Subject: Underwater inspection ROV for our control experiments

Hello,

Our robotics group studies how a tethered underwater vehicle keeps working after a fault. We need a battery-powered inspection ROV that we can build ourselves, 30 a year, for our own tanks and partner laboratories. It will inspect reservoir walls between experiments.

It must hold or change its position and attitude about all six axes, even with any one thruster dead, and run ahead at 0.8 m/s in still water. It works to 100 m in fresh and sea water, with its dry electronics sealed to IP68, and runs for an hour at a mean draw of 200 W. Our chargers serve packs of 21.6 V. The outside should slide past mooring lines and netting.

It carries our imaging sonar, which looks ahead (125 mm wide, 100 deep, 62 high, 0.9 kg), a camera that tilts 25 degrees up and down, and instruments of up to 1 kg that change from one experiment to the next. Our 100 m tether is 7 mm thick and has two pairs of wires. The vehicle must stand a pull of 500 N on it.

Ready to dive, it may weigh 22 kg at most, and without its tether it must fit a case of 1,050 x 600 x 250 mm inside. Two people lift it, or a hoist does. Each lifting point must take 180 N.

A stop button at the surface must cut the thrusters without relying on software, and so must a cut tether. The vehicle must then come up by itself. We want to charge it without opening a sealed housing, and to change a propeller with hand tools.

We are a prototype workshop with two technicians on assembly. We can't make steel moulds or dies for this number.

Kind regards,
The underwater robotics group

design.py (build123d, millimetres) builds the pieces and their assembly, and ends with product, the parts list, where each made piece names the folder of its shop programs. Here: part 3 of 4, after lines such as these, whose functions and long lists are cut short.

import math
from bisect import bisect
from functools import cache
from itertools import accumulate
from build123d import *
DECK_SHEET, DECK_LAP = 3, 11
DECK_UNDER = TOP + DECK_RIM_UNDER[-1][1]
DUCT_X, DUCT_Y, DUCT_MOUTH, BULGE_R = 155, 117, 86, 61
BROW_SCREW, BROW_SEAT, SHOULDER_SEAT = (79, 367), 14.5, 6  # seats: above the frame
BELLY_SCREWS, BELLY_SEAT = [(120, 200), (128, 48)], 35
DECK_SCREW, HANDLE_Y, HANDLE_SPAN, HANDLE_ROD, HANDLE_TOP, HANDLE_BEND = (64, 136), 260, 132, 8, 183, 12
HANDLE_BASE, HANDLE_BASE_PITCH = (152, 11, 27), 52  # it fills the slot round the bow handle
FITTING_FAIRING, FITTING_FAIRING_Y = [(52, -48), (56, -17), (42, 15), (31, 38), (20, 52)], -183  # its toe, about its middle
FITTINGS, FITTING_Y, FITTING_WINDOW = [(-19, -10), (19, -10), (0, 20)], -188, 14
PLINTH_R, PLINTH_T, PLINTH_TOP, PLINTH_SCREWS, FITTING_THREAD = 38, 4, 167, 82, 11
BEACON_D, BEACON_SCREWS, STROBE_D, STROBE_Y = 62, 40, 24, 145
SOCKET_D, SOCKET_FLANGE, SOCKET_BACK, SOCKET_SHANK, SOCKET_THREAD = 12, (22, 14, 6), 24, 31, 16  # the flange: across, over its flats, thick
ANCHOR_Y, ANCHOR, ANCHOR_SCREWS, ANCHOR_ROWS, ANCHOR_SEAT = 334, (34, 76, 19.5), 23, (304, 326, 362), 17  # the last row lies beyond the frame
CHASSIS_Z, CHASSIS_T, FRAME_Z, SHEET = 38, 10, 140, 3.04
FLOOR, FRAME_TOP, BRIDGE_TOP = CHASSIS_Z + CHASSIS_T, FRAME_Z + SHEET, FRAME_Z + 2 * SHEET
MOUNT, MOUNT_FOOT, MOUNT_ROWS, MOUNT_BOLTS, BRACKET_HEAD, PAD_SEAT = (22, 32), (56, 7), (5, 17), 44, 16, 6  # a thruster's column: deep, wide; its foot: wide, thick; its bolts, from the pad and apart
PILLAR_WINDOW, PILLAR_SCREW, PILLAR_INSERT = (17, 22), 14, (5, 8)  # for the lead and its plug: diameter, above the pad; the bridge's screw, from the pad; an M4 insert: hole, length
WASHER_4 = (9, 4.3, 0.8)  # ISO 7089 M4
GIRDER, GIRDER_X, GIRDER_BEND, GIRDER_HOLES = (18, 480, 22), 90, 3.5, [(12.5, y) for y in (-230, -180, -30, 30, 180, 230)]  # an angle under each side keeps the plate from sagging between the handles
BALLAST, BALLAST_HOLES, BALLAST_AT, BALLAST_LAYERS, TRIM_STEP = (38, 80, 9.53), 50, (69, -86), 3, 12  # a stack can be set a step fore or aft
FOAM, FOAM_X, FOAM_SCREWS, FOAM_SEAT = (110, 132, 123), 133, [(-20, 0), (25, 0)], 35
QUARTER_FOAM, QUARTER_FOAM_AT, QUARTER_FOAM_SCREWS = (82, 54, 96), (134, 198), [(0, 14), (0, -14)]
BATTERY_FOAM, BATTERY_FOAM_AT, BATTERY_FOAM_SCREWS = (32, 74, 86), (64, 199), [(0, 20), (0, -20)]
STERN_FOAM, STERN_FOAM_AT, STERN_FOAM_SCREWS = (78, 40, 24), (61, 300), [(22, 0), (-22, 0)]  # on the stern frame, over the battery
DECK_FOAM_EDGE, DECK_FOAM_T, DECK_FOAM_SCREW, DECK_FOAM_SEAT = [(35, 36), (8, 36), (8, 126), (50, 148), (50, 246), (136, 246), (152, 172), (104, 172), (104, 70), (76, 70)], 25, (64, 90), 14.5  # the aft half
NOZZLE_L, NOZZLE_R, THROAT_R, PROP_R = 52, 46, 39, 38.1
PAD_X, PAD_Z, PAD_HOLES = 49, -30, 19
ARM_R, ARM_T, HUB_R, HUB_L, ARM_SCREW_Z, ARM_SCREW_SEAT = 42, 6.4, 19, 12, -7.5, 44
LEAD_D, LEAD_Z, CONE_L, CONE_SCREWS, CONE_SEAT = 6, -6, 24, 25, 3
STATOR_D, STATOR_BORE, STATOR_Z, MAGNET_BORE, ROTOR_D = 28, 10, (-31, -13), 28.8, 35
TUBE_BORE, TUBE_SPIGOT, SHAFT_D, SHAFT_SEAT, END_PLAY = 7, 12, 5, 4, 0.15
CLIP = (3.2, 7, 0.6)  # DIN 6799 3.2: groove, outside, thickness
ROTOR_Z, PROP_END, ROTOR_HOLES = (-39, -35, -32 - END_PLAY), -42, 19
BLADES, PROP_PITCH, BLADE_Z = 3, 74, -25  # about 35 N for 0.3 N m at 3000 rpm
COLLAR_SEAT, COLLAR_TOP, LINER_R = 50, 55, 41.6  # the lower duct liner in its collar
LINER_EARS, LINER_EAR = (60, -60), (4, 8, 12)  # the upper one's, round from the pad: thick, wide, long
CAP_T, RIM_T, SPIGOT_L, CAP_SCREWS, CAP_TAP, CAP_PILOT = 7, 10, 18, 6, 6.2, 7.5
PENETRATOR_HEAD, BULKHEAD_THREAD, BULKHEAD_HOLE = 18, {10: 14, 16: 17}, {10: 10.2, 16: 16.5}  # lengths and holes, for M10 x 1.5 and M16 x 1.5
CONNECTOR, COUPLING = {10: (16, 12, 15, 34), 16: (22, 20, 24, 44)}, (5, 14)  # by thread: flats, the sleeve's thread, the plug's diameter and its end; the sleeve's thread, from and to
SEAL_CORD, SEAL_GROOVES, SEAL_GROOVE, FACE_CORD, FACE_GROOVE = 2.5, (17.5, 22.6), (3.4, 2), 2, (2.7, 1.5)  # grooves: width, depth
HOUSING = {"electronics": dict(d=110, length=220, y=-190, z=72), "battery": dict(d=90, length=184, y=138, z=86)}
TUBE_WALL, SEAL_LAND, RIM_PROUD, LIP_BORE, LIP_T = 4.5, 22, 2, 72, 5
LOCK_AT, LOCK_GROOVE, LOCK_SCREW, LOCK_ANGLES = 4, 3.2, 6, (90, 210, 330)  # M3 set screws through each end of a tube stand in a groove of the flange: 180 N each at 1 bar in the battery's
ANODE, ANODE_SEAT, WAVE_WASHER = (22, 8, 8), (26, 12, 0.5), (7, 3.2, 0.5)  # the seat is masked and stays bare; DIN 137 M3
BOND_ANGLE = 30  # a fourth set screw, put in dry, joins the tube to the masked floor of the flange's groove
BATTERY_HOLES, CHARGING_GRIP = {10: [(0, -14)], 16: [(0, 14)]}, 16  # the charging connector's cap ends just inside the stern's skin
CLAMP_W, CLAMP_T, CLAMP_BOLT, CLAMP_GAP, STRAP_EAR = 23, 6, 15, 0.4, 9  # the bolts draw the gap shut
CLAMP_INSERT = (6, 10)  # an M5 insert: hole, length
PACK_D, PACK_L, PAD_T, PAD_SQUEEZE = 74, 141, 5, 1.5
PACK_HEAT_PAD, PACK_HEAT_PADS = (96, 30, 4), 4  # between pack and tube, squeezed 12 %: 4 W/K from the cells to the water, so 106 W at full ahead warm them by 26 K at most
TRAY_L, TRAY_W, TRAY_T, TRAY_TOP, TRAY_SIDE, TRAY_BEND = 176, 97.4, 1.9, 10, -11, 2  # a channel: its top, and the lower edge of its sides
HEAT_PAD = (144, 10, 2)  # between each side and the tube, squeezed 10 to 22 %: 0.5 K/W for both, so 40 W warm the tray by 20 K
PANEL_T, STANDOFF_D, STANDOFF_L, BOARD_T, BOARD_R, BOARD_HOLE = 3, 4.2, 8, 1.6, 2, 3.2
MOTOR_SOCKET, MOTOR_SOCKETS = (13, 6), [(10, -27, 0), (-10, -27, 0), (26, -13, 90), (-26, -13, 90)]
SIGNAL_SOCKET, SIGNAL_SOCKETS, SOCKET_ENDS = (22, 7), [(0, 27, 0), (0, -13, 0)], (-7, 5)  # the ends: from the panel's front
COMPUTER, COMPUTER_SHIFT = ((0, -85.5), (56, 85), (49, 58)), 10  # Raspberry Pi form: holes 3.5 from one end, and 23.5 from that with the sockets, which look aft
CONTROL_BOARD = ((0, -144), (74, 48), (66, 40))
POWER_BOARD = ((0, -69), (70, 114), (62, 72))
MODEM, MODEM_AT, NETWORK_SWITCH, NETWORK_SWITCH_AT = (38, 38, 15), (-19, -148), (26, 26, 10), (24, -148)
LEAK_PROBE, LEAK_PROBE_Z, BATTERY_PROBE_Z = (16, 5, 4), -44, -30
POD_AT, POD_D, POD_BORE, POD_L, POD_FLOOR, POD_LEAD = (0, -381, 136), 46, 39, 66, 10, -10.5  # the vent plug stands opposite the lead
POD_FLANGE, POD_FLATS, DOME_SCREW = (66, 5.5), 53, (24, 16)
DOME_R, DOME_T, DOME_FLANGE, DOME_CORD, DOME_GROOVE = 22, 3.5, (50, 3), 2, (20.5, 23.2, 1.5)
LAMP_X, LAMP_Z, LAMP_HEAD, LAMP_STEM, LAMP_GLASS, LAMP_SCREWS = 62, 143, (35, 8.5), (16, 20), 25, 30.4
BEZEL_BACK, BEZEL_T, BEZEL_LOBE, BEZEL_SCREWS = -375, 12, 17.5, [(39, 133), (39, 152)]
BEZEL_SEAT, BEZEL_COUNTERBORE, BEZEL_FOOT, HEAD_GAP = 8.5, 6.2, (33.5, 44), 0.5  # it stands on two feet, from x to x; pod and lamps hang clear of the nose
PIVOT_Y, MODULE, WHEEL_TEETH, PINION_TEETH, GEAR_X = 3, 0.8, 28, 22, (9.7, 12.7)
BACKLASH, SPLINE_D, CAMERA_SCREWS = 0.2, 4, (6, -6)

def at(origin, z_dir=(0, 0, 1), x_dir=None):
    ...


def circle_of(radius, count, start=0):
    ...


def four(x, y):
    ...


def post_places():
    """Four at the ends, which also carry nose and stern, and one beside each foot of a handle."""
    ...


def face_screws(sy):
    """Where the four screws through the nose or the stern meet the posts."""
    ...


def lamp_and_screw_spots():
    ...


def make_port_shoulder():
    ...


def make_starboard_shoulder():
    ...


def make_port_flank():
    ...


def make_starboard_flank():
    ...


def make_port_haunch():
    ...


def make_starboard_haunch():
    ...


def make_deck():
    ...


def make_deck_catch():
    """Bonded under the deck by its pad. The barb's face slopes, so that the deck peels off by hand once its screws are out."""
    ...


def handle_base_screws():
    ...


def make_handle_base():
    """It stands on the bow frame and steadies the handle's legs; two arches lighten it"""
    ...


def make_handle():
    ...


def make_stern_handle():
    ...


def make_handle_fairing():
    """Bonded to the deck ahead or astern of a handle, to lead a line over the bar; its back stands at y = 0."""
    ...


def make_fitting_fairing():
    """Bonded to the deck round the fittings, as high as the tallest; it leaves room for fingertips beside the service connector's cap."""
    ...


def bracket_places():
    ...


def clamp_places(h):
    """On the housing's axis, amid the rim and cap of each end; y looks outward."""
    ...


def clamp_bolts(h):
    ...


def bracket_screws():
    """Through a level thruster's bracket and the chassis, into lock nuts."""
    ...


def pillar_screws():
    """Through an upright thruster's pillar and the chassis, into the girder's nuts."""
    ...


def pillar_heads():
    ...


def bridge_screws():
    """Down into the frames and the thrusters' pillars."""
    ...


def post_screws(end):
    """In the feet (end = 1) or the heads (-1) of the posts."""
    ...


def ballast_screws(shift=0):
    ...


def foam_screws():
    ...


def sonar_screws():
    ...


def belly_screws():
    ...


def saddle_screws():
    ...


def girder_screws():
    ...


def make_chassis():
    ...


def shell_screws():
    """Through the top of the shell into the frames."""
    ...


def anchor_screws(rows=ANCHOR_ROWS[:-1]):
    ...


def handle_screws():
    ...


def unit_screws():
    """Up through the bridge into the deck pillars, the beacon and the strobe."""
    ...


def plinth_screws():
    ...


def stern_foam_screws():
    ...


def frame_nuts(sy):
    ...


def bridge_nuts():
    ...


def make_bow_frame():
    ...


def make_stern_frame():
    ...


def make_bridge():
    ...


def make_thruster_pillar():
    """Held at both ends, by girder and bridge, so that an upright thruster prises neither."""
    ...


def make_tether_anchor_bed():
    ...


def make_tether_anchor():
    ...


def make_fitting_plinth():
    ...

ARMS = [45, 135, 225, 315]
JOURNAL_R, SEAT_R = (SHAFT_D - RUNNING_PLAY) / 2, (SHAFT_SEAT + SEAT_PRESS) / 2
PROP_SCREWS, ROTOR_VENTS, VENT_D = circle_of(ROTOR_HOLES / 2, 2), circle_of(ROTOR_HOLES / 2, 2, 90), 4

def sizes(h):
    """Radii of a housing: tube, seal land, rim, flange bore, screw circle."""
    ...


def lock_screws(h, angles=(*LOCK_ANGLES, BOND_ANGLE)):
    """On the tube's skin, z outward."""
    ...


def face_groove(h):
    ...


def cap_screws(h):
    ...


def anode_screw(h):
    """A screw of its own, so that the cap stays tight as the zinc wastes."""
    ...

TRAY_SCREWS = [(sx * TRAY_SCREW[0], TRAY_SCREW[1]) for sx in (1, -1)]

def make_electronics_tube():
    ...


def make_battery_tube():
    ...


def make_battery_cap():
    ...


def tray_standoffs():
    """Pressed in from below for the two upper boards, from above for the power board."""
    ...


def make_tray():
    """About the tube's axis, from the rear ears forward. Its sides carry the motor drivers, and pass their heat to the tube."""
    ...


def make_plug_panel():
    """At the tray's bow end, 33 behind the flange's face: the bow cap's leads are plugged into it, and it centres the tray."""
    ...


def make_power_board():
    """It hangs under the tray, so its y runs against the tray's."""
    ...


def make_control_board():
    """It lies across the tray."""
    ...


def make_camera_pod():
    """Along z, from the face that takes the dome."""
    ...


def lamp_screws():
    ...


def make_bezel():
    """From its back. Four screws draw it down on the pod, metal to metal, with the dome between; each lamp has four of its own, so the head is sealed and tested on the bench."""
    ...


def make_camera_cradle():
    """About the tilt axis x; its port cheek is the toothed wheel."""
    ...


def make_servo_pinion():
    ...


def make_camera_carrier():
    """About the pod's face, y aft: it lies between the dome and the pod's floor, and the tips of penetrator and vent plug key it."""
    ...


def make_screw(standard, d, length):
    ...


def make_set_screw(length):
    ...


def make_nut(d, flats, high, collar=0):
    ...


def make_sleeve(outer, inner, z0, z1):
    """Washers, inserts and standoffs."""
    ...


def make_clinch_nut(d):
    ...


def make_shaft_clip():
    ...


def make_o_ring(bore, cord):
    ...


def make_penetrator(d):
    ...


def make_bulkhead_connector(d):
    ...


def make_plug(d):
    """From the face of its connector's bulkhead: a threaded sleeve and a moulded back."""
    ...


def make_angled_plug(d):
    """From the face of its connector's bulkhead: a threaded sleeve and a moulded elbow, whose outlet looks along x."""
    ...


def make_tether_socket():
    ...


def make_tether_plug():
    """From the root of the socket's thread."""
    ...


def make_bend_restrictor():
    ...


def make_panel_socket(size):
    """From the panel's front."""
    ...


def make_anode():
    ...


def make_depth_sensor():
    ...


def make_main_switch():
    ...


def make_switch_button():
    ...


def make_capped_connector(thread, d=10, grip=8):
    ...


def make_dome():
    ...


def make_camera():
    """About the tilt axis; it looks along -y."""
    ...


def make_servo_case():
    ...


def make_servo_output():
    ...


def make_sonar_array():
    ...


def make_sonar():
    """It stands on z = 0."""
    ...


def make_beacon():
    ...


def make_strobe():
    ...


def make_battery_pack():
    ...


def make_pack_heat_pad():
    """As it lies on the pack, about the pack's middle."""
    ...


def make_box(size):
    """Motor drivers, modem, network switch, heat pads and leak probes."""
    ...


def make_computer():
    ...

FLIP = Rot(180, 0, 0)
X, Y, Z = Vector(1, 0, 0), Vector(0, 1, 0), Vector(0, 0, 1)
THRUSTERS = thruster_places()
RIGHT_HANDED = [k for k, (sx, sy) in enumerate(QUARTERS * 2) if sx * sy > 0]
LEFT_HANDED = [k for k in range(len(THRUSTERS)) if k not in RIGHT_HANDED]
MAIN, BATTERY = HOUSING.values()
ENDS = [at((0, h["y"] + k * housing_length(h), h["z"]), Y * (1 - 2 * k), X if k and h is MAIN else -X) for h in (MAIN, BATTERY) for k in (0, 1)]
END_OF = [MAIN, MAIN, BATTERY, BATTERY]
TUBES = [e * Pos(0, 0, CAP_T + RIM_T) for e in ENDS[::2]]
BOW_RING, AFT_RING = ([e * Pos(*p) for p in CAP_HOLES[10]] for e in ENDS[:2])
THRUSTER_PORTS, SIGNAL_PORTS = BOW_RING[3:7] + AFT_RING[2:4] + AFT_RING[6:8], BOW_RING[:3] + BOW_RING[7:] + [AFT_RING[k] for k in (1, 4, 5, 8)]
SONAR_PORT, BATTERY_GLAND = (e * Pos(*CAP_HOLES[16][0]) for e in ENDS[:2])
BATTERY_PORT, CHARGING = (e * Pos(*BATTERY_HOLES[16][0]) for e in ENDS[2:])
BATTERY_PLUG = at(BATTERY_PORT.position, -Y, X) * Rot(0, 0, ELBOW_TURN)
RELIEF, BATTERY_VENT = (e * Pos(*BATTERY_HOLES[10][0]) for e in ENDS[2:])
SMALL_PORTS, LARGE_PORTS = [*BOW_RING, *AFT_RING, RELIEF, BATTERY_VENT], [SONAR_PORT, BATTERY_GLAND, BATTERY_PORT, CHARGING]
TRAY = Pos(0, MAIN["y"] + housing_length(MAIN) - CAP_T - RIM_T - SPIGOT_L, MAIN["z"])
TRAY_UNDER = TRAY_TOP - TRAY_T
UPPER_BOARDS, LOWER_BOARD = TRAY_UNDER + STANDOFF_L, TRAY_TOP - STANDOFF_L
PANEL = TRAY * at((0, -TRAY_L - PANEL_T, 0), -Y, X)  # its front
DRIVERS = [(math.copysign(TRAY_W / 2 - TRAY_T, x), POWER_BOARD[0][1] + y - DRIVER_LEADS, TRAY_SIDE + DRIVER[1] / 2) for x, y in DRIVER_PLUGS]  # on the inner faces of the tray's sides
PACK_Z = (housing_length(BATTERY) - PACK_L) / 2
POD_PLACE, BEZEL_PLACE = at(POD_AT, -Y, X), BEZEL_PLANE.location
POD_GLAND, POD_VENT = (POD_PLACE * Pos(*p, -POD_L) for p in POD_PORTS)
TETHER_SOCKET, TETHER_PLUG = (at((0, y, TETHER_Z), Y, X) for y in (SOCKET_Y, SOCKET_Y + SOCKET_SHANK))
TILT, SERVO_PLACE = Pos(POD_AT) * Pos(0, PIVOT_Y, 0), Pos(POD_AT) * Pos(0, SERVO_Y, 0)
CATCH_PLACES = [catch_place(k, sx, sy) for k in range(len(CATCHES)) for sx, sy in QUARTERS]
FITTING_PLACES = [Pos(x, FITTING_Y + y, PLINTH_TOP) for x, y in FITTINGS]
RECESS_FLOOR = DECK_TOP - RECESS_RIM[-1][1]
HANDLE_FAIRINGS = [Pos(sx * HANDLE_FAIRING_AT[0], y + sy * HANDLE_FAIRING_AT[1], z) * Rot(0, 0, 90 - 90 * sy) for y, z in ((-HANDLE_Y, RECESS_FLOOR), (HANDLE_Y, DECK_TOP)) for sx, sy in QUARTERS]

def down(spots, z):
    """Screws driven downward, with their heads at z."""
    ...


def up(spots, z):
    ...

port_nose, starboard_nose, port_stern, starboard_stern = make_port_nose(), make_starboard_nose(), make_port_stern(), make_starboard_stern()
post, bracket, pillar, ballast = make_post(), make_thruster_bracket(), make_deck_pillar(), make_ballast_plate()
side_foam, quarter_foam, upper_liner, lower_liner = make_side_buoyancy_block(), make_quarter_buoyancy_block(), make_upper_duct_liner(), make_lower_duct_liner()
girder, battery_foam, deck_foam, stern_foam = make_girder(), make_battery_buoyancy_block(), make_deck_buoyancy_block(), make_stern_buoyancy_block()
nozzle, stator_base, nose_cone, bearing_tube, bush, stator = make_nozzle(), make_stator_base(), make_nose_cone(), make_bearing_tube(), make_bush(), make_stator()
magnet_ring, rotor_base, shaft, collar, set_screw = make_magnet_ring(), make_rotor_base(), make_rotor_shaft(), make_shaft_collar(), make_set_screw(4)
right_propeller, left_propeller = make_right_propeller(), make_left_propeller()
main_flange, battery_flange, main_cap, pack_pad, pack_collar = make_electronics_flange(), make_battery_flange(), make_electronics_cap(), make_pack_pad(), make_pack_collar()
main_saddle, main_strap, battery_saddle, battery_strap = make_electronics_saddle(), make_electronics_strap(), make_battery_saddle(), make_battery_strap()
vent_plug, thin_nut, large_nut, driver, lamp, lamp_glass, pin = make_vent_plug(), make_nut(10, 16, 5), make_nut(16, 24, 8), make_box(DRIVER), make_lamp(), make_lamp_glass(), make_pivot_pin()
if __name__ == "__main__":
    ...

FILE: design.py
    connector, plug, large_connector, large_plug = make_bulkhead_connector(10), make_plug(10), make_bulkhead_connector(16), make_plug(16)
    motor_socket, signal_socket, heat_pad, leak_probe = make_panel_socket(MOTOR_SOCKET), make_panel_socket(SIGNAL_SOCKET), make_box(HEAT_PAD), make_box(LEAK_PROBE)
    lock_nut, washer, insert = make_nut(5, 8, 4.7, 1.5), make_sleeve(10, 5.3, 0, 1), make_sleeve(4, 3, -6, 0)
    frame_nut, tray_nut, clamp_insert, battery_cap = make_clinch_nut(4), make_clinch_nut(3), make_sleeve(CLAMP_INSERT[0], 5, -CLAMP_INSERT[1], 0), make_battery_cap()
    shaft_clip, lock_screw, anode, wave_washer = make_shaft_clip(), make_set_screw(LOCK_SCREW), make_anode(), make_sleeve(*WAVE_WASHER[:2], 0, WAVE_WASHER[2])
    thruster_pillar, pillar_insert, catch, pack_heat_pad = make_thruster_pillar(), make_sleeve(PILLAR_INSERT[0], 4, -PILLAR_INSERT[1], 0), make_deck_catch(), make_pack_heat_pad()
    handle_fairing = make_handle_fairing()
    small_washer, small_lock_nut, foot_top, zinc_top = make_sleeve(*WASHER_4[:2], 0, WASHER_4[2]), make_nut(4, 7, 3.2, 1.8), FLOOR + MOUNT_FOOT[1], ANODE_SEAT[2] - ANODE[2]
    standoff, small_standoff = make_sleeve(STANDOFF_D, 3, 0, STANDOFF_L), make_sleeve(STANDOFF_D, 2.5, 0, STANDOFF_L)
    radial_bore, face_bore = (lambda h: 2 * (sizes(h)[1] - SEAL_GROOVE[1])), (lambda h: 2 * face_groove(h)[0])
    main_radial, battery_radial = (make_o_ring(radial_bore(h), SEAL_CORD) for h in (MAIN, BATTERY))
    main_face, battery_face = (make_o_ring(face_bore(h), FACE_CORD) for h in (MAIN, BATTERY))
    SCREWS = {"Arm screw": ("TAPPING", 2.9, 9.5), "Cone screw": ("TAPPING", 2.9, 9.5), "Pad screw": ("TAPPING", 2.9, 13), "Bracket screw": ("ISO4762", 4, 25), "Belly screw": ("TAPPING", 4.2, 13),
              "Ballast bolt": ("ISO4762", 5, 50), "Plinth screw": ("TAPPING", 4.2, 13), "Post screw": ("TAPPING", 4.2, 22), "Block screw": ("TAPPING", 4.2, 45),
              "Propeller screw, thread lock": ("ISO7380", 3, 8), "Cap screw": ("ISO4762", 3, 12), "Bezel screw": ("ISO4762", 3, 14), "Tray screw": ("ISO7380", 3, 10), "Board screw": ("ISO7380", 3, 8),
              "Computer screw": ("ISO7045", 2.5, 6), "Camera screw": ("ISO7045", 2, 5), "Frame screw, thread lock": ("ISO7380", 4, 10), "Deck screw": ("ISO7380", 4, 10), "Shoulder screw": ("ISO7380", 4, 12),
              "Brow screw": ("ISO7380", 4, 20), "Deck block screw": ("ISO7380", 4, 20), "Face screw": ("ISO4762", 4, 16), "Sonar screw": ("ISO4762", 4, 16), "Anchor screw, thread lock": ("ISO7380", 4, 25),
              "Girder screw": ("TAPPING", 4.2, 13), "Saddle screw": ("TAPPING", 4.2, 22), "Clamp bolt, thread lock": ("ISO4762", 5, 20), "Bridge screw, thread lock": ("ISO7380", 4, 10), "Panel screw": ("ISO7380", 3, 8),
              "Anode screw": ("ISO4762", 3, 20), "Dome screw, thread lock": ("ISO7380", 3, 10), "Lamp screw, thread lock": ("ISO7045", 2, 6), "Anchor end screw": ("TAPPING", 2.9, 16),
              "Pillar screw, thread lock": ("ISO4762", 4, 25), "Liner screw": ("TAPPING", 2.9, 9.5), "Handle base screw": ("ISO7380", 4, 35)}
    screw = {name: make_screw(*size) for name, size in SCREWS.items()}
    computer_spots, control_spots, power_spots = tray_standoffs()
    lamp_spots, bezel_spots = lamp_and_screw_spots()

    assembly = Compound(children=[
        Pos(0, 0, CHASSIS_Z) * make_chassis(),  # Chassis-1
        *[Rot(0, 0, turn) * Pos(GIRDER_X, 0, CHASSIS_Z) * girder for turn in (0, 180)],  # Girder
        *[p * screw["Girder screw"] for p in up(girder_screws(), CHASSIS_Z - SHEET)],  # Girder screw
        *[p * frame_nut for p in up(pillar_screws(), CHASSIS_Z - SHEET)],  # Girder nut
        *[p * post for p in post_places()],  # Post
        *[p * screw["Post screw"] for p in up(post_screws(1), CHASSIS_Z) + down(post_screws(-1), FRAME_TOP)],  # Post screw
        *[Pos(sx * BALLAST_AT[0], BALLAST_AT[1], CHASSIS_Z - (k + 1) * BALLAST[2]) * ballast for k in range(BALLAST_LAYERS) for sx in (1, -1)],  # Ballast plate
        *[p * screw["Ballast bolt"] for p in up(ballast_screws(), CHASSIS_Z - BALLAST_LAYERS * BALLAST[2])],  # Ballast bolt
        *[p * washer for p in down(ballast_screws(), FLOOR)],  # Ballast washer
        *[p * lock_nut for p in down(ballast_screws(), FLOOR + 1)],  # Ballast nut
        *[Pos(sx * FOAM_X, 0, FLOOR) * Rot(0, 0, 90 - 90 * sx) * side_foam for sx in (1, -1)],  # Side buoyancy block
        *[p * quarter_foam for p in down(four(*QUARTER_FOAM_AT), FLOOR)],  # Quarter buoyancy block
        *[Pos(sx * BATTERY_FOAM_AT[0], BATTERY_FOAM_AT[1], FLOOR) * battery_foam for sx in (1, -1)],  # Battery buoyancy block
        *[p * screw["Block screw"] for p in down(foam_screws(), FLOOR + FOAM_SEAT)],  # Block screw
        Pos(0, 0, FLOOR) * make_sonar(),  # Sonar-1
        Pos(0, 0, FLOOR) * make_sonar_array(),  # Sonar array-1
        *[p * screw["Sonar screw"] for p in up(sonar_screws(), CHASSIS_Z)],  # Sonar screw
        *[t * nozzle for t in THRUSTERS],  # Nozzle
        *[t * stator_base for t in THRUSTERS],  # Stator base
        *[t * Rot(0, 0, a) * at((ARM_SCREW_SEAT, 0, ARM_SCREW_Z), X) * screw["Arm screw"] for t in THRUSTERS for a in ARMS],  # Arm screw
        *[t * bearing_tube for t in THRUSTERS],  # Bearing tube
        *[t * p * bush for t in THRUSTERS for p in (Pos(0, 0, 0), Pos(0, 0, STATOR_Z[0]) * FLIP)],  # Bush
        *[t * stator for t in THRUSTERS],  # Motor stator
        *[t * magnet_ring for t in THRUSTERS],  # Motor rotor
        *[t * rotor_base for t in THRUSTERS],  # Rotor base
        *[t * shaft for t in THRUSTERS],  # Rotor shaft
        *[t * Pos(0, 0, ROTOR_Z[0] - CLIP[2]) * shaft_clip for t in THRUSTERS],  # Shaft clip
        *[t * Pos(0, 0, 1 + END_PLAY) * collar for t in THRUSTERS],  # Shaft collar
        *[t * at((JOURNAL_R + 4, 0, 4 + END_PLAY), X) * set_screw for t in THRUSTERS],  # Set screw, thread lock
        *[THRUSTERS[k] * right_propeller for k in RIGHT_HANDED],  # Right propeller
        *[THRUSTERS[k] * left_propeller for k in LEFT_HANDED],  # Left propeller
        *[t * p * screw["Propeller screw, thread lock"] for t in THRUSTERS for p in up(PROP_SCREWS, PROP_END)],  # Propeller screw, thread lock
        *[t * nose_cone for t in THRUSTERS],  # Nose cone
        *[t * Pos(0, sy * CONE_SCREWS / 2, CONE_SEAT) * screw["Cone screw"] for t in THRUSTERS for sy in (1, -1)],  # Cone screw
        *[p * bracket for p in bracket_places()[:4]],  # Thruster bracket
        *[p * thruster_pillar for p in bracket_places()[4:]],  # Thruster pillar
        *[p * pillar_insert for p in down(pillar_heads(), FRAME_TOP)],  # Pillar insert
        *[p * at((PAD_SEAT, *q), X) * screw["Pad screw"] for p in bracket_places() for q in four(PAD_HOLES / 2, PAD_HOLES / 2)],  # Pad screw
        *[p * screw["Bracket screw"] for p in down(bracket_screws(), foot_top + WASHER_4[2])],  # Bracket screw
        *[p * small_washer for p in down(bracket_screws(), foot_top) + up(bracket_screws(), CHASSIS_Z)],  # Bracket washer
        *[p * small_lock_nut for p in up(bracket_screws(), CHASSIS_Z - WASHER_4[2])],  # Bracket nut
        *[p * screw["Pillar screw, thread lock"] for p in down(pillar_screws(), foot_top + WASHER_4[2])],  # Pillar screw, thread lock
        *[p * small_washer for p in down(pillar_screws(), foot_top)],  # Pillar washer
        *[t * upper_liner for t in THRUSTERS[4:]],  # Upper duct liner
        *[t * Rot(0, 0, a) * at((NOZZLE_R + LINER_EAR[0], 0, ARM_SCREW_Z), X) * screw["Liner screw"] for t in THRUSTERS[4:] for a in LINER_EARS],  # Liner screw
        *[p * lower_liner for p in down(four(DUCT_X, DUCT_Y), COLLAR_SEAT)],  # Lower duct liner
        TUBES[0] * make_electronics_tube(),  # Electronics tube-1
        TUBES[1] * make_battery_tube(),  # Battery tube-1
        *[t * p * lock_screw for t, h in zip(TUBES, HOUSING.values()) for p in lock_screws(h, LOCK_ANGLES)],  # Flange screw, thread lock
        *[t * p * lock_screw for t, h in zip(TUBES, HOUSING.values()) for p in lock_screws(h, [BOND_ANGLE])],  # Bonding screw
        *[e * Pos(0, 0, CAP_T) * main_flange for e in ENDS[:2]],  # Electronics flange
        *[e * Pos(0, 0, CAP_T) * battery_flange for e in ENDS[2:]],  # Battery flange
        *[e * main_cap for e in ENDS[:2]],  # Electronics cap
        *[e * battery_cap for e in ENDS[2:]],  # Battery cap
        *[e * Pos(0, 0, CAP_T + z + SEAL_GROOVE[0] / 2) * main_radial for e in ENDS[:2] for z in SEAL_GROOVES],  # Electronics tube O-ring
        *[e * Pos(0, 0, CAP_T + z + SEAL_GROOVE[0] / 2) * battery_radial for e in ENDS[2:] for z in SEAL_GROOVES],  # Battery tube O-ring
        *[e * Pos(0, 0, CAP_T + FACE_GROOVE[1] / 2) * main_face for e in ENDS[:2]],  # Electronics cap O-ring
        *[e * Pos(0, 0, CAP_T + FACE_GROOVE[1] / 2) * battery_face for e in ENDS[2:]],  # Battery cap O-ring
        *[e * p * screw["Cap screw"] for e, h in zip(ENDS, END_OF) for p in up(cap_screws(h), 0)],  # Cap screw
        *[e * p * anode for e, h in zip(ENDS, END_OF) for p in up([anode_screw(h)], ANODE_SEAT[2])],  # Anode
        *[e * p * wave_washer for e, h in zip(ENDS, END_OF) for p in up([anode_screw(h)], zinc_top)],  # Anode washer
        *[e * p * screw["Anode screw"] for e, h in zip(ENDS, END_OF) for p in up([anode_screw(h)], zinc_top - WAVE_WASHER[2])],  # Anode screw
        *[p * FLIP * connector for p in THRUSTER_PORTS],  # Thruster connector
        *[p * FLIP * plug for p in THRUSTER_PORTS],  # Thruster plug
        *[p * FLIP * connector for p in SIGNAL_PORTS],  # Signal connector
        *[p * FLIP * plug for p in SIGNAL_PORTS],  # Signal plug
        SONAR_PORT * FLIP * large_connector,  # Sonar connector-1
        SONAR_PORT * FLIP * large_plug,  # Sonar plug-1
        BATTERY_PORT * FLIP * large_connector,  # Battery connector-1
        BATTERY_PLUG * make_angled_plug(16),  # Battery plug-1
        BATTERY_GLAND * FLIP * make_penetrator(16),  # Battery penetrator-1
        POD_GLAND * FLIP * make_penetrator(10),  # Penetrator-1
        *[p * FLIP * vent_plug for p in (AFT_RING[0], BATTERY_VENT, POD_VENT)],  # Vent plug
        RELIEF * FLIP * vent_plug,  # Relief valve-1
        CHARGING * FLIP * make_capped_connector(BULKHEAD_THREAD[16], 16, CHARGING_GRIP),  # Charging connector-1
        *[p * Pos(0, 0, CAP_T) * thin_nut for p in SMALL_PORTS],  # Bulkhead nut
        *[p * Pos(0, 0, CAP_T) * large_nut for p in LARGE_PORTS],  # Large bulkhead nut
        *[p * Rot(0, 180, 0) * main_saddle for p in clamp_places(MAIN)],  # Electronics saddle
        *[p * main_strap for p in clamp_places(MAIN)],  # Electronics strap
        *[p * Rot(0, 180, 0) * battery_saddle for p in clamp_places(BATTERY)],  # Battery saddle
        *[p * battery_strap for p in clamp_places(BATTERY)],  # Battery strap
        *[p * screw["Saddle screw"] for p in up(saddle_screws(), CHASSIS_Z)],  # Saddle screw
        *[p * clamp_insert for h in (MAIN, BATTERY) for p in down(clamp_bolts(h), h["z"] - CLAMP_GAP / 2)],  # Clamp insert
        *[p * washer for h in (MAIN, BATTERY) for p in down(clamp_bolts(h), h["z"] + STRAP_EAR)],  # Clamp washer
        *[p * screw["Clamp bolt, thread lock"] for h in (MAIN, BATTERY) for p in down(clamp_bolts(h), h["z"] + STRAP_EAR + 1)],  # Clamp bolt, thread lock
        ENDS[2] * Pos(0, 0, PACK_Z) * make_battery_pack(),  # Battery pack-1
        *[e * Pos(0, 0, PACK_Z - PAD_T + PAD_SQUEEZE / 2) * pack_pad for e in ENDS[2:]],  # Pack pad
        *[e * Pos(0, 0, PACK_Z + 15) * pack_collar for e in ENDS[2:]],  # Pack collar
        *[ENDS[2] * Pos(0, 0, PACK_Z + PACK_L / 2) * p * pack_heat_pad for p in PolarLocations(0, PACK_HEAT_PADS)],  # Pack heat pad
        TRAY * make_tray(),  # Tray-1
        *[TRAY * at((sx * TRAY_W / 2, -TRAY_L / 2, 0), X * sx, Y) * heat_pad for sx in (1, -1)],  # Heat pad
        PANEL * Pos(0, 0, -PANEL_T) * make_plug_panel(),  # Plug panel-1
        *[PANEL * Location((x, z), turn) * motor_socket for x, z, turn in MOTOR_SOCKETS],  # Motor socket
        *[PANEL * Location((x, z), turn) * signal_socket for x, z, turn in SIGNAL_SOCKETS],  # Signal socket
        *[TRAY * at((x, y, z), way) * tray_nut for y, way in ((-TRAY_T, -Y), (TRAY_T - TRAY_L, Y)) for x, z in TRAY_SCREWS],  # Tray nut
        *[TRAY * at((x, LIP_T, z), Y) * screw["Tray screw"] for x, z in TRAY_SCREWS],  # Tray screw
        *[PANEL * p * screw["Panel screw"] for p in down(TRAY_SCREWS, 0)],  # Panel screw
        *[TRAY * p * standoff for p in down(control_spots, TRAY_UNDER) + up(power_spots, TRAY_TOP)],  # Board standoff
        *[TRAY * p * small_standoff for p in down(computer_spots, TRAY_UNDER)],  # Computer standoff
        TRAY * Pos(*CONTROL_BOARD[0], UPPER_BOARDS) * Rot(0, 0, -90) * make_control_board(),  # Control board-1

        TRAY * Pos(*POWER_BOARD[0], LOWER_BOARD) * FLIP * make_power_board(),  # Power board-1
        TRAY * Pos(*COMPUTER[0], UPPER_BOARDS) * make_computer(),  # Computer-1
        *[TRAY * p * screw["Board screw"] for p in down(control_spots, UPPER_BOARDS + BOARD_T) + up(power_spots, LOWER_BOARD - BOARD_T)],  # Board screw
        *[TRAY * p * screw["Computer screw"] for p in down(computer_spots, UPPER_BOARDS + BOARD_T)],  # Computer screw
        TRAY * Pos(*MODEM_AT, TRAY_UNDER) * FLIP * make_box(MODEM),  # Tether modem-1
        TRAY * Pos(*NETWORK_SWITCH_AT, TRAY_UNDER) * FLIP * make_box(NETWORK_SWITCH),  # Network switch-1
        *[TRAY * at(p, (-p[0], 0, 0), Y) * driver for p in DRIVERS],  # Motor driver
        *[p * leak_probe for p in (TRAY * at((0, 0, LEAK_PROBE_Z), -Y, X), ENDS[2] * Pos(0, BATTERY_PROBE_Z, CAP_T))],  # Leak probe
        Pos(0, 0, FRAME_Z) * make_bow_frame(),  # Bow frame-1
        Pos(0, 0, FRAME_Z) * make_stern_frame(),  # Stern frame-1
        Pos(0, 0, FRAME_TOP) * make_bridge(),  # Bridge-1
        *[p * frame_nut for p in up(frame_nuts(-1) + frame_nuts(1), FRAME_Z) + up(bridge_nuts(), FRAME_TOP)],  # Frame nut
        *[p * screw["Bridge screw, thread lock"] for p in down(bridge_screws(), BRIDGE_TOP)],  # Bridge screw, thread lock
        Pos(0, -HANDLE_Y, FRAME_TOP) * make_handle(),  # Handle-1
        Pos(0, -HANDLE_Y, FRAME_TOP) * make_handle_base(),  # Handle base-1
        *[p * screw["Handle base screw"] for p in down(handle_base_screws(), FRAME_TOP + HANDLE_BASE[2])],  # Handle base screw
        Pos(0, HANDLE_Y, FRAME_TOP) * make_stern_handle(),  # Stern handle-1
        *[p * pillar for p in down(four(*DECK_SCREW), BRIDGE_TOP)],  # Deck pillar
        *[Pos(0, 0, BRIDGE_TOP) * Rot(0, 0, turn) * deck_foam for turn in (0, 180)],  # Deck buoyancy block
        *[Pos(sx * STERN_FOAM_AT[0], STERN_FOAM_AT[1], FRAME_TOP) * stern_foam for sx in (1, -1)],  # Stern buoyancy block
        *[p * screw["Deck block screw"] for p in down(bridge_nuts(), BRIDGE_TOP + DECK_FOAM_SEAT) + down(stern_foam_screws(), FRAME_TOP + DECK_FOAM_SEAT)],  # Deck block screw
        Pos(0, 0, BRIDGE_TOP) * make_beacon(),  # Acoustic beacon-1
        Pos(0, STROBE_Y, BRIDGE_TOP) * make_strobe(),  # Strobe lamp-1
        *[p * screw["Frame screw, thread lock"] for p in up(handle_screws(), FRAME_Z) + up(unit_screws(), FRAME_TOP)],  # Frame screw, thread lock
        Pos(0, FITTING_Y, BRIDGE_TOP) * make_fitting_plinth(),  # Fitting plinth-1
        *[p * screw["Plinth screw"] for p in up(plinth_screws(), FRAME_TOP)],  # Plinth screw
        FITTING_PLACES[0] * make_depth_sensor(),  # Depth sensor-1
        FITTING_PLACES[1] * make_main_switch(),  # Main switch-1
        FITTING_PLACES[1] * make_switch_button(),  # Switch button-1
        FITTING_PLACES[2] * make_capped_connector(FITTING_THREAD),  # Service connector-1
        *[p * Pos(0, 0, -PLINTH_T) * FLIP * thin_nut for p in FITTING_PLACES],  # Fitting nut
        Pos(0, ANCHOR_Y, FRAME_TOP) * make_tether_anchor_bed(),  # Tether anchor bed-1
        Pos(0, ANCHOR_Y, FRAME_TOP) * make_tether_anchor(),  # Tether anchor clamp-1
        *[p * screw["Anchor screw, thread lock"] for p in down(anchor_screws(), FRAME_TOP + ANCHOR[2])],  # Anchor screw, thread lock
        *[p * screw["Anchor end screw"] for p in down(anchor_screws(ANCHOR_ROWS[-1:]), FRAME_TOP + ANCHOR_SEAT)],  # Anchor end screw
        TETHER_SOCKET * make_tether_socket(),  # Tether socket-1
        TETHER_PLUG * make_tether_plug(),  # Tether plug-1
        TETHER_PLUG * make_bend_restrictor(),  # Bend restrictor-1
        Location() * make_port_shoulder(),  # Port shoulder-1
        Location() * make_port_flank(),  # Port flank-1
        Location() * make_port_haunch(),  # Port haunch-1
        Location() * make_starboard_shoulder(),  # Starboard shoulder-1
        Location() * make_starboard_flank(),  # Starboard flank-1
        Location() * make_starboard_haunch(),  # Starboard haunch-1
        Location() * port_nose,  # Port nose-1
        Location() * starboard_nose,  # Starboard nose-1
        Location() * port_stern,  # Port stern-1
        Location() * starboard_stern,  # Starboard stern-1
        Location() * make_deck(),  # Deck-1
        *[p * catch for p in CATCH_PLACES],  # Deck catch
        *[p * handle_fairing for p in HANDLE_FAIRINGS],  # Handle fairing
        Pos(0, FITTING_FAIRING_Y, RECESS_FLOOR) * make_fitting_fairing(),  # Fitting fairing-1
        *[p * screw["Belly screw"] for p in up(belly_screws(), BELLY_SEAT)],  # Belly screw
        *[p * screw["Shoulder screw"] for p in down(shell_screws()[1], FRAME_TOP + SHOULDER_SEAT)],  # Shoulder screw
        *[p * screw["Brow screw"] for p in down(shell_screws()[0], FRAME_TOP + BROW_SEAT)],  # Brow screw
        *[at(p + Y * 5 * sy, Y * sy) * screw["Face screw"] for sy in (-1, 1) for p in face_screws(sy)],  # Face screw
        *[p * screw["Deck screw"] for p in down(four(*DECK_SCREW), DECK_UNDER + DECK_SHEET)],  # Deck screw
        POD_PLACE * make_camera_pod(),  # Camera pod-1
        POD_PLACE * Pos(0, 0, -DOME_GROOVE[2] / 2) * make_o_ring(2 * DOME_GROOVE[0], DOME_CORD),  # Dome O-ring-1
        POD_PLACE * make_dome(),  # Dome window-1
        Pos(POD_AT) * make_camera_carrier(),  # Camera carrier-1
        TILT * make_camera_cradle(),  # Camera cradle-1
        TILT * make_camera(),  # Camera-1
        *[TILT * at((x, 7, 0), Y) * screw["Camera screw"] for x in CAMERA_SCREWS],  # Camera screw
        *[TILT * at((sx * (GEAR_X[0] + 0.1), 0, 0), X * sx) * pin for sx in (1, -1)],  # Pivot pin
        SERVO_PLACE * make_servo_case(),  # Tilt servo-1
        SERVO_PLACE * make_servo_output(),  # Tilt servo output-1
        SERVO_PLACE * make_servo_pinion(),  # Servo pinion-1
        *[BEZEL_PLACE * p * lamp for p in down(lamp_spots, HEAD_GAP)],  # Lamp
        *[BEZEL_PLACE * p * lamp_glass for p in down(lamp_spots, HEAD_GAP)],  # Lamp glass
        BEZEL_PLACE * make_bezel(),  # Bezel-1
        *[BEZEL_PLACE * p * screw["Dome screw, thread lock"] for p in down(four(*DOME_SCREW), BEZEL_T)],  # Dome screw, thread lock
        *[BEZEL_PLACE * p * screw["Lamp screw, thread lock"] for p in down(lamp_screws(), BEZEL_T)],  # Lamp screw, thread lock
        *[BEZEL_PLACE * Pos(*p) * insert for p in bezel_spots],  # Bezel insert
        *[BEZEL_PLACE * p * screw["Bezel screw"] for p in down(bezel_spots, BEZEL_SEAT)],  # Bezel screw
    ])

    # ============================================================ Pieces
    YELLOW, NYLON, ANODISED, STEEL = "#e6ea62 paint", "black plastic", "black anodised", "stainless steel"
    ALLOY, A4 = "aluminium 6061-T6", "stainless steel 316"

    def made(material, finish, *names, **more):
        return {name: {"folder": name.lower().replace(" ", "_"), "material": material, "finish": finish, **more} for name in names}

    def unit(bought, finish, grams, material=None, **more):
        return {"bought": bought, "finish": finish, "grams": grams, **({"material": material} if material else {}), **more}

    def thread(d, pitch, start, end, male=False):
        return {"male": male, "d": d, "pitch": pitch, "from": list(start), "to": list(end)}

    def stock(name, material=A4, finish=STEEL):
        return {"bought": name, "material": material, "finish": finish}

    m10 = lambda length=BULKHEAD_THREAD[10]: [thread(10, 1.5, (0, 0, 0), (0, 0, -length), True)]
    m16 = [thread(16, 1.5, (0, 0, 0), (0, 0, -BULKHEAD_THREAD[16]), True)]
    coupling = lambda d, male=False: [thread(CONNECTOR[d][1], 1, *((0, 0, z) for z in COUPLING), male)]
    m4 = lambda spots: [thread(4, 0.7, (*p, 0), (*p, 10)) for p in spots]
    o_ring = lambda bore, cord: stock(f"ORING {bore:g}x{cord:g}", "rubber FKM", "black rubber")
    SONAR_UNIT, LAMP_UNIT = "multibeam imaging sonar 750 kHz, 12 to 32 V 15 W, Ethernet, sealed to 300 m", "subsea LED lamp 24 V 10 W, dimmable, sealed to 300 m"
    MOTOR_UNIT = "frameless brushless outrunner motor 2814, 24 V 200 W, sensorless: potted stator, ring of twelve coated magnets"
    SERVO_UNIT, SWITCH_UNIT = "micro servo 5 V 0.16 N m with potentiometer", "subsea main switch M10, 30 V 1 A, potted lead"
    TETHER_UNIT = "subsea tether plug, 4 contacts, keyed, with locking ring, potted termination of the strength member for 1.5 kN, and bend restrictor"
    # Every wet lead ends in a moulded plug: its connector, their thread, their contacts, and the grams of each
    MATES = {"Thruster": (10, "3 contacts 20 A", 9, 9), "Signal": (10, "8 contacts 2 A", 9, 9), "Sonar": (16, "8 contacts, for supply and Ethernet", 27, 30), "Battery": (16, "2 contacts 50 A and 4 for signals, the sockets on the pack's side", 34, 38)}
    # Stainless screws go into aluminium with isolating paste or thread lock. Anode screws and bonding screws alone go in dry, into masked threads:
    # each zinc lies on bare metal of its cap, its screw joins it to the flange, and a bonding screw joins that to the tube
    pieces = {
        **made("PA12", YELLOW, *(f"{hand} {part}" for hand in ("Port", "Starboard") for part in ("nose", "shoulder", "flank", "haunch", "stern"))),
        **made("ASA", YELLOW, "Deck"),
        **made("PA12", YELLOW, "Handle fairing", "Fitting fairing"),
        **made("HDPE", NYLON, "Chassis"),
        **made("acetal (POM)", NYLON, "Post"),
        **made("acetal (POM)", "white plastic", "Bush"),
        **made("aluminium 5052-H32", ANODISED, "Bow frame", "Stern frame", "Bridge", "Girder"),
        **made("aluminium 5052-H32", "aluminium", "Tray"),
        **made(A4, STEEL, "Handle", "Stern handle", "Ballast plate", "Rotor shaft"),
        **made("foam", "#2c2e30 plastic", "Side buoyancy block", "Quarter buoyancy block", "Battery buoyancy block", "Deck buoyancy block", "Stern buoyancy block"),  # rigid closed-cell foam for 100 m, 150 kg/m3
        **made("foam", "dark grey plastic", "Pack pad", "Pack collar"),
        **made("PA12", NYLON, "Nozzle", "Stator base", "Nose cone", "Upper duct liner", "Lower duct liner", "Fitting plinth", "Tether anchor bed", "Tether anchor clamp", "Camera carrier", "Plug panel",
               "Electronics saddle", "Electronics strap", "Battery saddle", "Battery strap", "Thruster bracket", "Thruster pillar", "Deck catch", "Handle base"),
        **made("PA12", "#b3261c plastic", "Right propeller", "Left propeller"),
        **made("resin", "dark grey plastic", "Camera cradle", "Servo pinion"),
        **made(ALLOY, ANODISED, "Bearing tube", "Rotor base", "Electronics tube", "Battery tube", "Electronics flange", "Battery flange", "Electronics cap", "Battery cap",
               "Deck pillar", "Camera pod", "Bezel"),
        **made("FR4", "green", "Power board", "Control board"),
        **{name: stock("{} {}{:g}x{:g}".format(standard, "" if standard == "TAPPING" else "M", d, length)) for name, (standard, d, length) in SCREWS.items()},
        "Set screw, thread lock": stock("ISO4026 M3x4"), "Clamp washer": stock("ISO7089 M5"), "Ballast washer": stock("ISO7089 M5"), "Ballast nut": stock("ISO7040 M5"),
        "Flange screw, thread lock": stock(f"ISO4026 M3x{LOCK_SCREW}"), "Bulkhead nut": stock("ISO4035 M10"), "Large bulkhead nut": stock("ISO4035 M16x1.5"),
        "Fitting nut": stock("ISO4035 M10"), "Frame nut": stock("CLINCH M4"), "Tray nut": stock("CLINCH M3"), "Clamp insert": stock("INSERT M5x10"), "Shaft clip": stock("DIN6799 3.2"),
        "Board standoff": stock("STANDOFF M3x8"), "Computer standoff": stock("STANDOFF M2.5x8"), "Bezel insert": stock("INSERT M3x6"), "Pivot pin": stock("ISO2338 2x8"),
        "Bracket washer": stock("ISO7089 M4"), "Bracket nut": stock("ISO10511 M4"), "Pillar washer": stock("ISO7089 M4"), "Girder nut": stock("CLINCH M4"), "Pillar insert": stock("INSERT M4x8"),
        "Bonding screw": stock(f"ISO4026 M3x{LOCK_SCREW}"), "Anode washer": stock("DIN137 M3"),
        "Electronics tube O-ring": o_ring(radial_bore(MAIN), SEAL_CORD), "Battery tube O-ring": o_ring(radial_bore(BATTERY), SEAL_CORD),
        "Electronics cap O-ring": o_ring(face_bore(MAIN), FACE_CORD), "Battery cap O-ring": o_ring(face_bore(BATTERY), FACE_CORD), "Dome O-ring": o_ring(2 * DOME_GROOVE[0], DOME_CORD),
        "Shaft collar": unit("shaft collar DIN 705 A 5", STEEL, 2.6, A4, threads=[thread(3, 0.5, (5, 0, 3), (SHAFT_D / 2, 0, 3))]),
        "Motor stator": unit(MOTOR_UNIT, "dark grey plastic", 54),
        "Motor rotor": unit(MOTOR_UNIT, "blackened steel", 46),
        "Motor driver": unit("reversible sensorless brushless motor driver (ESC) 26 V 30 A, with settable current limit", "blue plastic", 12),
        **{f"{name} connector": unit(f"subsea bulkhead connector M{d}, {contacts}, keyed, with face O-ring and leads", "red anodised", grams, ALLOY, threads=(m10() if d == 10 else m16) + coupling(d, True))
           for name, (d, contacts, grams, _) in MATES.items()},
        **{f"{name} plug": unit(f"subsea cable plug {CONNECTOR[d][2]}, {'angled, ' * (name == 'Battery')}{contacts}, keyed, with locking sleeve", "black plastic", grams, threads=coupling(d))
           for name, (d, contacts, _, grams) in MATES.items()},
        "Penetrator": unit("cable gland M10, potted penetrator with face O-ring", "red anodised", 10, ALLOY, threads=m10()),
        "Battery penetrator": unit("cable gland M16, potted penetrator with face O-ring", "red anodised", 25, ALLOY, threads=m16),
        "Vent plug": unit("vent and vacuum test plug M10 with face O-ring", ANODISED, 9, ALLOY, threads=m10()),
        "Relief valve": unit("pressure relief valve M10, opens outward at 1 bar, with face O-ring", ANODISED, 9, ALLOY, threads=m10()),
        "Charging connector": unit("subsea bulkhead connector M16, 2 contacts 10 A, with face O-ring and cap", ANODISED, 32, ALLOY, threads=m16),
        "Tether socket": unit("subsea cable socket, 4 contacts, keyed, with flange for 1.5 kN and moulded lead", STEEL, 55, A4, threads=[thread(SOCKET_THREAD, 1, (0, 0, SOCKET_SHANK), (0, 0, SOCKET_SHANK + 10), True)]),
        "Tether plug": unit(TETHER_UNIT, STEEL, 50, A4, threads=[thread(SOCKET_THREAD, 1, (0, 0, 1), (0, 0, 10))]), "Bend restrictor": unit(TETHER_UNIT, "black rubber", 10),
        "Motor socket": unit("panel socket, 3 contacts 15 A, 30 A peak, keyed", "yellow plastic", 2), "Signal socket": unit("panel socket, 16 contacts 2 A, keyed", "white plastic", 2),
        "Heat pad": unit("thermal gap pad 2 mm, 3 W/mK, self-adhesive, with a slip film on its outer face", "grey plastic", 8, "silicone"),
        "Pack heat pad": unit("thermal gap pad 4 mm, very soft, 3 W/mK, self-adhesive, with a slip film on its outer face", "grey plastic", 32, "silicone"),
        "Anode": unit("sacrificial zinc anode 22 x 8 x 8", "zinc", 9, "zinc"),
        "Leak probe": unit("leak probe with sponge tip, two wires, self-adhesive", "white plastic", 0.5),
        "Depth sensor": unit("pressure sensor 30 bar, 3.3 V I2C, M10, potted lead", "#d8281c paint", 12, ALLOY, threads=m10(FITTING_THREAD)),
        "Main switch": unit(SWITCH_UNIT, "black plastic", 12, threads=m10(FITTING_THREAD)), "Switch button": unit(SWITCH_UNIT, "#a03a50 plastic", 1),
        "Service connector": unit("subsea connector M10, 3 contacts, with cap, sealed moulded back and lead", STEEL, 36, A4, threads=m10(FITTING_THREAD)),
        "Sonar": unit(SONAR_UNIT, "#123c8c paint", 820, ALLOY, threads=m4(sonar_screws())), "Sonar array": unit(SONAR_UNIT, "black plastic", 70),
        "Acoustic beacon": unit("acoustic positioning beacon 24 V 2 W, sealed to 300 m", "#34363e plastic", 130, threads=m4([(BEACON_SCREWS / 2, 0), (-BEACON_SCREWS / 2, 0)])),
        "Strobe lamp": unit("recovery strobe lamp 24 V 1 W, sealed to 300 m", STEEL, 45, threads=m4([(0, 0)])),
        "Lamp": unit(LAMP_UNIT, ANODISED, 32, ALLOY, threads=[thread(2, 0.4, (*p, LAMP_HEAD[1]), (*p, LAMP_HEAD[1] - 5)) for p in circle_of(LAMP_SCREWS / 2, 4)]),
        "Lamp glass": unit(LAMP_UNIT, "#6fb0c4 plastic", 3, "glass"),
        "Dome window": unit("optical dome port 44, cast acrylic", "clear", 12, "acrylic"),
        "Camera": unit("camera module 19 x 19, 1080p, 105 degrees, 5 V 1 W", "black plastic", 10, threads=[thread(2, 0.4, (x, 5, 0), (x, 1, 0)) for x in CAMERA_SCREWS]),
        "Tilt servo": unit(SERVO_UNIT, "black plastic", 6), "Tilt servo output": unit(SERVO_UNIT, "brass", 0.5),
        "Battery pack": unit("lithium-ion battery pack 6S3P 21.6 V 10.4 Ah, 40 A, with protection board, 50 A fuse, thermistor, XT90 plug and separate charging lead", "blue plastic", 1050),
        "Computer": unit("single-board computer 85 x 56, 5 V 6 W, with heat sink", "green plastic", 55),
        "Tether modem": unit("two-wire Ethernet modem 38 x 38, 5 V 2 W", "dark grey plastic", 25),
        "Network switch": unit("Ethernet switch 26 x 26, three ports 100 Mbit/s, 5 V 0.5 W", "dark grey plastic", 6)}

    # ============================================================ Bodies, joints and joins
    def copies(name, count, group=0):
        """The names of that many copies; group counts such sets from 0."""
        return [f"{name}-{group * count + k + 1}" for k in range(count)]

    def way(place, x=0, y=0, z=0):
        return [round(v, 6) for v in (place * Pos(x, y, z)).position - place.position]

    one = lambda name, k: f"{name}-{k + 1}"
    propeller_of = {k: one(f"{hand} propeller", group.index(k)) for hand, group in (("Right", RIGHT_HANDED), ("Left", LEFT_HANDED)) for k in group}
    ROTORS = [f"{corner} {kind} propeller" for kind in ("horizontal", "vertical") for corner in ("port bow", "starboard bow", "port aft", "starboard aft")]
    bodies = {"hull": ["Chassis-1"], "camera": ["Camera cradle-1", "Camera-1", *copies("Camera screw", 2), *copies("Pivot pin", 2)], "servo pinion": ["Tilt servo output-1", "Servo pinion-1"]}
    joints = [{"name": "camera tilt", "type": "hinge", "on": "hull", "moves": "camera", "at": TILT.position, "axis": X, "range": [-30, 30]},
              {"name": "servo pinion", "type": "hinge", "on": "hull", "moves": "servo pinion", "at": SERVO_PLACE.position, "axis": X}]
    drives = [{"joint": "camera tilt", "by": ["Tilt servo-1", "Tilt servo output-1"], "rated": 0.08, "peak": 0.2, "speed": 60}]
    joins = [[f"{hand} flank-1", f"{hand} {part}-1", "glue"] for hand in ("Port", "Starboard") for part in ("shoulder", "haunch")]
    joins += [[f"Port {part}-1", f"Starboard {part}-1", "glue"] for part in ("nose", "stern")]
    homes = [-1] * len(frame_nuts(-1)) + [1] * len(frame_nuts(1)) + [0] * len(bridge_nuts())
    nuts = {home: [one("Frame nut", k) for k, h in enumerate(homes) if h == home] for home in (-1, 0, 1)}
    saddles = copies("Electronics saddle", 2) + copies("Battery saddle", 2)
    joins += [[name, sheet, "press"] for home, sheet in ((-1, "Bow frame-1"), (0, "Bridge-1"), (1, "Stern frame-1")) for name in nuts[home]]  # self-clinching
    joins += [[name, "Tray-1", "press"] for name in copies("Board standoff", 8) + copies("Computer standoff", 4) + copies("Tray nut", 4)]  # self-clinching
    joins += [[name, saddle, "press"] for k, saddle in enumerate(saddles) for name in copies("Clamp insert", 2, k)]  # knurled and set hot
    joins += [[name, "Tray-1", "glue"] for name in ["Tether modem-1", "Network switch-1", *copies("Motor driver", 8), *copies("Heat pad", 2)]]  # heat-conducting adhesive
    joins += [[name, "Plug panel-1", "glue"] for name in copies("Motor socket", 4) + copies("Signal socket", 2)]
    joins += [[name, "Port nose-1" if k < 2 else "Starboard nose-1", "press"] for k, name in enumerate(copies("Bezel insert", 4))]  # knurled and set hot
    joins += [[name, "Camera cradle-1", "glue"] for name in copies("Pivot pin", 2)] + [["Tilt servo-1", "Camera carrier-1", "glue"], ["Servo pinion-1", "Tilt servo output-1", "glue"]]  # a flat drives the pinion
    girder_nuts_of = [[name for name, (x, _) in zip(copies("Girder nut", 8), pillar_screws()) if x * sx > 0] for sx in (1, -1)]
    joins += [[name, one("Girder", k), "press"] for k, names in enumerate(girder_nuts_of) for name in names]  # self-clinching
    joins += [[*pair, "press"] for pair in zip(copies("Pillar insert", 4), copies("Thruster pillar", 4))]  # knurled and set hot
    joins += [[name, f"{hand} flank-1", "glue"] for name, hand in zip(copies("Lower duct liner", 4), ("Port", "Starboard") * 2)]
    catches, keepers = copies("Deck catch", len(CATCH_PLACES)), [f"{hand} {part}-1" for part in ("nose", "stern", "shoulder", "haunch") for hand in ("Port", "Starboard")]
    joins += [join for name, shell in zip(catches, keepers) for join in ([name, "Deck-1", "glue"], [name, shell, "snap"])]
    fairings = [*copies("Handle fairing", len(HANDLE_FAIRINGS)), "Fitting fairing-1"]
    joins += [[name, "Deck-1", "glue"] for name in fairings]
    joins += [[name, "Battery pack-1", "glue"] for name in copies("Pack collar", 2) + copies("Pack heat pad", PACK_HEAT_PADS)] + [["Leak probe-1", "Electronics flange-2", "glue"], ["Leak probe-2", "Battery cap-1", "glue"]]
    for k, (name, place) in enumerate(zip(ROTORS, THRUSTERS)):
        bodies[name] = [*(one(n, k) for n in ("Rotor base", "Motor rotor", "Rotor shaft", "Shaft clip", "Shaft collar", "Set screw, thread lock")), propeller_of[k], *copies("Propeller screw, thread lock", 2, k)]
        joints.append({"name": name, "type": "hinge", "on": "hull", "moves": name, "at": (place * Pos(0, 0, BLADE_Z)).position, "axis": way(place, z=1)})
        drives.append({"joint": name, "by": [one("Motor stator", k), one("Motor rotor", k)], "rated": 0.3, "peak": 0.5, "speed": 18000})
        joins += [[one(a, k), one(b, k), how] for a, b, how in (("Bearing tube", "Stator base", "glue"), ("Motor stator", "Bearing tube", "glue"), ("Motor rotor", "Rotor base", "glue"), ("Rotor shaft", "Rotor base", "press"))]
        joins += [[name, one("Bearing tube", k), "press"] for name in copies("Bush", 2, k)]

    # ============================================================ Order of assembly
    def put(names, source=None, travel=30):
        return {"put": [names] if isinstance(names, str) else names, **({"from": list(source), "travel": travel} if source else {})}

    def group(name, *steps):
        return {"group": name, "steps": list(steps)}

    def stretched(names):
        return {"put": names, "in_place": "opened"}

    def thruster_steps(k):
        place, this = THRUSTERS[k], lambda name: one(name, k)
        ahead, astern, inboard = way(place, z=1), way(place, z=-1), way(place, x=1)
        mount, liner = this("Thruster bracket"), []
        if k >= 4:
            mount = f"@pillar {k - 3}"
            liner = [put(one("Upper duct liner", k - 4), ahead), *(put(name, way(place * Rot(0, 0, a), x=1), 15) for name, a in zip(copies("Liner screw", 2, k - 4), LINER_EARS))]
        return [group(f"rotor {k + 1}", put(this("Rotor base")), put(this("Rotor shaft"), ahead, 15), put(this("Shaft clip"), way(place, x=-1), 10), put(this("Motor rotor"), ahead, 50)),
                group(f"motor {k + 1}", put(this("Stator base")), put(this("Bearing tube"), astern, 20), put(this("Motor stator"), astern, 35), put(one("Bush", 2 * k), ahead, 12), put(one("Bush", 2 * k + 1), astern, 12),
                      put(f"@rotor {k + 1}", astern, 45), put(this("Shaft collar"), ahead, 12), put(this("Set screw, thread lock"), inboard, 8), put(this("Nose cone"), ahead, 15), put(copies("Cone screw", 2, k), ahead)),
                group(f"thruster {k + 1}", put(this("Nozzle")), put(f"@motor {k + 1}", ahead, 50), *(put(name, way(place * Rot(0, 0, a), x=1), 15) for name, a in zip(copies("Arm screw", 4, k), ARMS)),
                      put(propeller_of[k], astern, 45), put(copies("Propeller screw, thread lock", 2, k), astern, 25), put(mount, inboard, 15), put(copies("Pad screw", 4, k), inboard, 35), *liner)]

    def cap_group(name, k, fittings, small_nuts, *more):
        """The cap at that one of the four ends, with its connectors and their nuts."""
        out = Y if k % 2 else -Y
        return group(name, put(one("Electronics cap" if k < 2 else "Battery cap", k % 2)), put(fittings, out, 20), *(put(nut, -out, 15) for nut in [one("Large bulkhead nut", k), *small_nuts]), *more)

    def cap_steps(name, k):
        out = Y if k % 2 else -Y
        return [put(f"@{name}", out), put(copies("Cap screw", 6, k), out), *(put(one(part, k), out) for part in ("Anode", "Anode washer", "Anode screw"))]

    def lock_steps(k):
        pairs = [*(copies("Flange screw, thread lock", 2, len(LOCK_ANGLES) * k + i) for i in range(len(LOCK_ANGLES))), copies("Bonding screw", 2, k)]
        return [put(pair, way(TUBES[k] * Rot(0, 0, a), x=1), 10) for pair, a in zip(pairs, (*LOCK_ANGLES, BOND_ANGLE))]

    def flange_group(name, kind, k, out):
        return group(name, put(one(f"{kind} flange", k)), stretched(copies(f"{kind} tube O-ring", 2, k)), put(one(f"{kind} cap O-ring", k), out, 10))

    def side_steps(hand, out):
        liners = copies("Lower duct liner", 4)[out.X < 0::2]
        return [group(f"{hand} side", put(f"{hand} flank-1"), put(f"{hand} shoulder-1", -Y), put(f"{hand} haunch-1", Y), put(liners, Z, 130)), put(f"@{hand} side", out, 220)]

    def strap_steps(kind, k):
        return [put(copies(f"{kind} strap", 2), Z, 110), put(copies("Clamp washer", 4, k), Z), put(copies("Clamp bolt, thread lock", 4, k), Z)]

    def ring_of(what, k):
        """The connectors or the plugs round the bow cap (k = 0) or the aft cap."""
        signals = copies(f"Signal {what}", len(SIGNAL_PORTS))
        return copies(f"Thruster {what}", 4, k) + (signals[5:] if k else signals[:5])

    def plug_step(name, port):
        """From above, in under the frame, down, and on to its connector; the lowest two aft slant in past the battery's penetrator."""
        aside = 3 * port.position.X * (port in AFT_RING[4:6])
        return {"put": [name], "path": [way(port, z=2 - COUPLING[1]), [aside, 0, FRAME_Z - 14 - port.position.Z], way(port, z=5), [0, 0, 60]]}

    plugs = [*zip(copies("Thruster plug", 8), THRUSTER_PORTS), *zip(copies("Signal plug", len(SIGNAL_PORTS)), SIGNAL_PORTS), ("Sonar plug-1", SONAR_PORT)]
    plug_steps = [plug_step(name, port) for name, port in sorted(plugs, key=lambda p: p[1].position.Z)]
    frame_screws = copies("Frame screw, thread lock", len(handle_screws() + unit_screws()))
    # Service: with deck and bridge off (twelve screws), the plugs, the electronics housing, the upright thrusters and the ballast nuts lie open from above; the level ones lie behind nose and stern.
    # The tray draws out with the aft flange, once the bow cap is off and unplugged from the panel and four set screws are out. A propeller comes off through its tunnel, with two screws.
    # The pack is charged in place through the stern. Its plug hangs on a loop of lead and draws off forward, with both housings strapped down; with stern and straps off, its housing then slides out aft, sealed.
    # Each lead comes with its unit and its plug, which passes every hole on its way, and is plugged in once the electronics housing is strapped down.
    order = [
        *(group(f"pillar {k + 1}", put(one("Thruster pillar", k)), put(one("Pillar insert", k), Z, 15)) for k in range(4)),
        *(step for k in range(len(THRUSTERS)) for step in thruster_steps(k)),
        group("plug panel", put("Plug panel-1"), put(copies("Motor socket", 4) + copies("Signal socket", 2), -Y, 15)),
        group("tray", put("Tray-1"), put(copies("Board standoff", 4) + copies("Computer standoff", 4), -Z, 15), put(copies("Board standoff", 4, 1), Z, 15), put(copies("Tray nut", 2), -Y, 10), put(copies("Tray nut", 2, 1), Y, 10),
              put(copies("Motor driver", 8), -Z), put("Heat pad-1", X, 10), put("Heat pad-2", -X, 10),
              put(["Power board-1", "Tether modem-1", "Network switch-1"], -Z), put(copies("Board screw", 4, 1), -Z), put(["Control board-1", "Computer-1"], Z), put(copies("Board screw", 4) + copies("Computer screw", 4), Z),
              put("@plug panel", -Y), put(copies("Panel screw", 2), -Y)),
        cap_group("bow cap", 0, [*ring_of("connector", 0), "Sonar connector-1"], copies("Bulkhead nut", 9)),
        cap_group("aft cap", 1, [*ring_of("connector", 1), "Battery penetrator-1", "Vent plug-1"], copies("Bulkhead nut", 9, 1)),
        cap_group("battery cap", 2, ["Battery connector-1", "Relief valve-1"], ["Bulkhead nut-19"], put("Leak probe-2", Y, 15)),
        cap_group("charging cap", 3, ["Charging connector-1", "Vent plug-2"], ["Bulkhead nut-20"]),
        *(flange_group(f"{kind} flange {k + 1}", kind, k, Y * (2 * k - 1)) for kind in ("Electronics", "Battery") for k in (0, 1)),
        group("electronics housing", put("@Electronics flange 2"), put("Leak probe-1", -Y), put("@tray", -Y), put(copies("Tray screw", 2), Y, 35), *cap_steps("aft cap", 1), put("Electronics tube-1", -Y, 220),
              put("@Electronics flange 1", -Y), *lock_steps(0), *cap_steps("bow cap", 0)),
        group("padded pack", put("Battery pack-1"), put("Pack collar-1", -Y), put("Pack collar-2", Y),
              *(put(name, way(ENDS[2] * p, x=1), 15) for name, p in zip(copies("Pack heat pad", PACK_HEAT_PADS), PolarLocations(0, PACK_HEAT_PADS)))),
        group("battery housing", put("Battery tube-1"), put("@Battery flange 2", Y), *cap_steps("charging cap", 3), put("Pack pad-2", -Y, 180), put("@padded pack", -Y, 180), put("Pack pad-1", -Y),
              put("@Battery flange 1", -Y), *lock_steps(1), *cap_steps("battery cap", 2)),
        group("fittings", put("Fitting plinth-1"), put(["Depth sensor-1", "Service connector-1"], Z), put(["Main switch-1", "Switch button-1"], Z), *(put(name, -Z) for name in copies("Fitting nut", 3))),
        group("bow frame", put("Bow frame-1"), put(nuts[-1], -Z, 10), put("Handle base-1", Z), put(copies("Handle base screw", 3), Z, 40), put("Handle-1", Z, 40), put(frame_screws[:2], -Z)),
        group("stern frame", put("Stern frame-1"), put(nuts[1], -Z, 10), put("Stern handle-1", Z), put(frame_screws[2:4], -Z)),
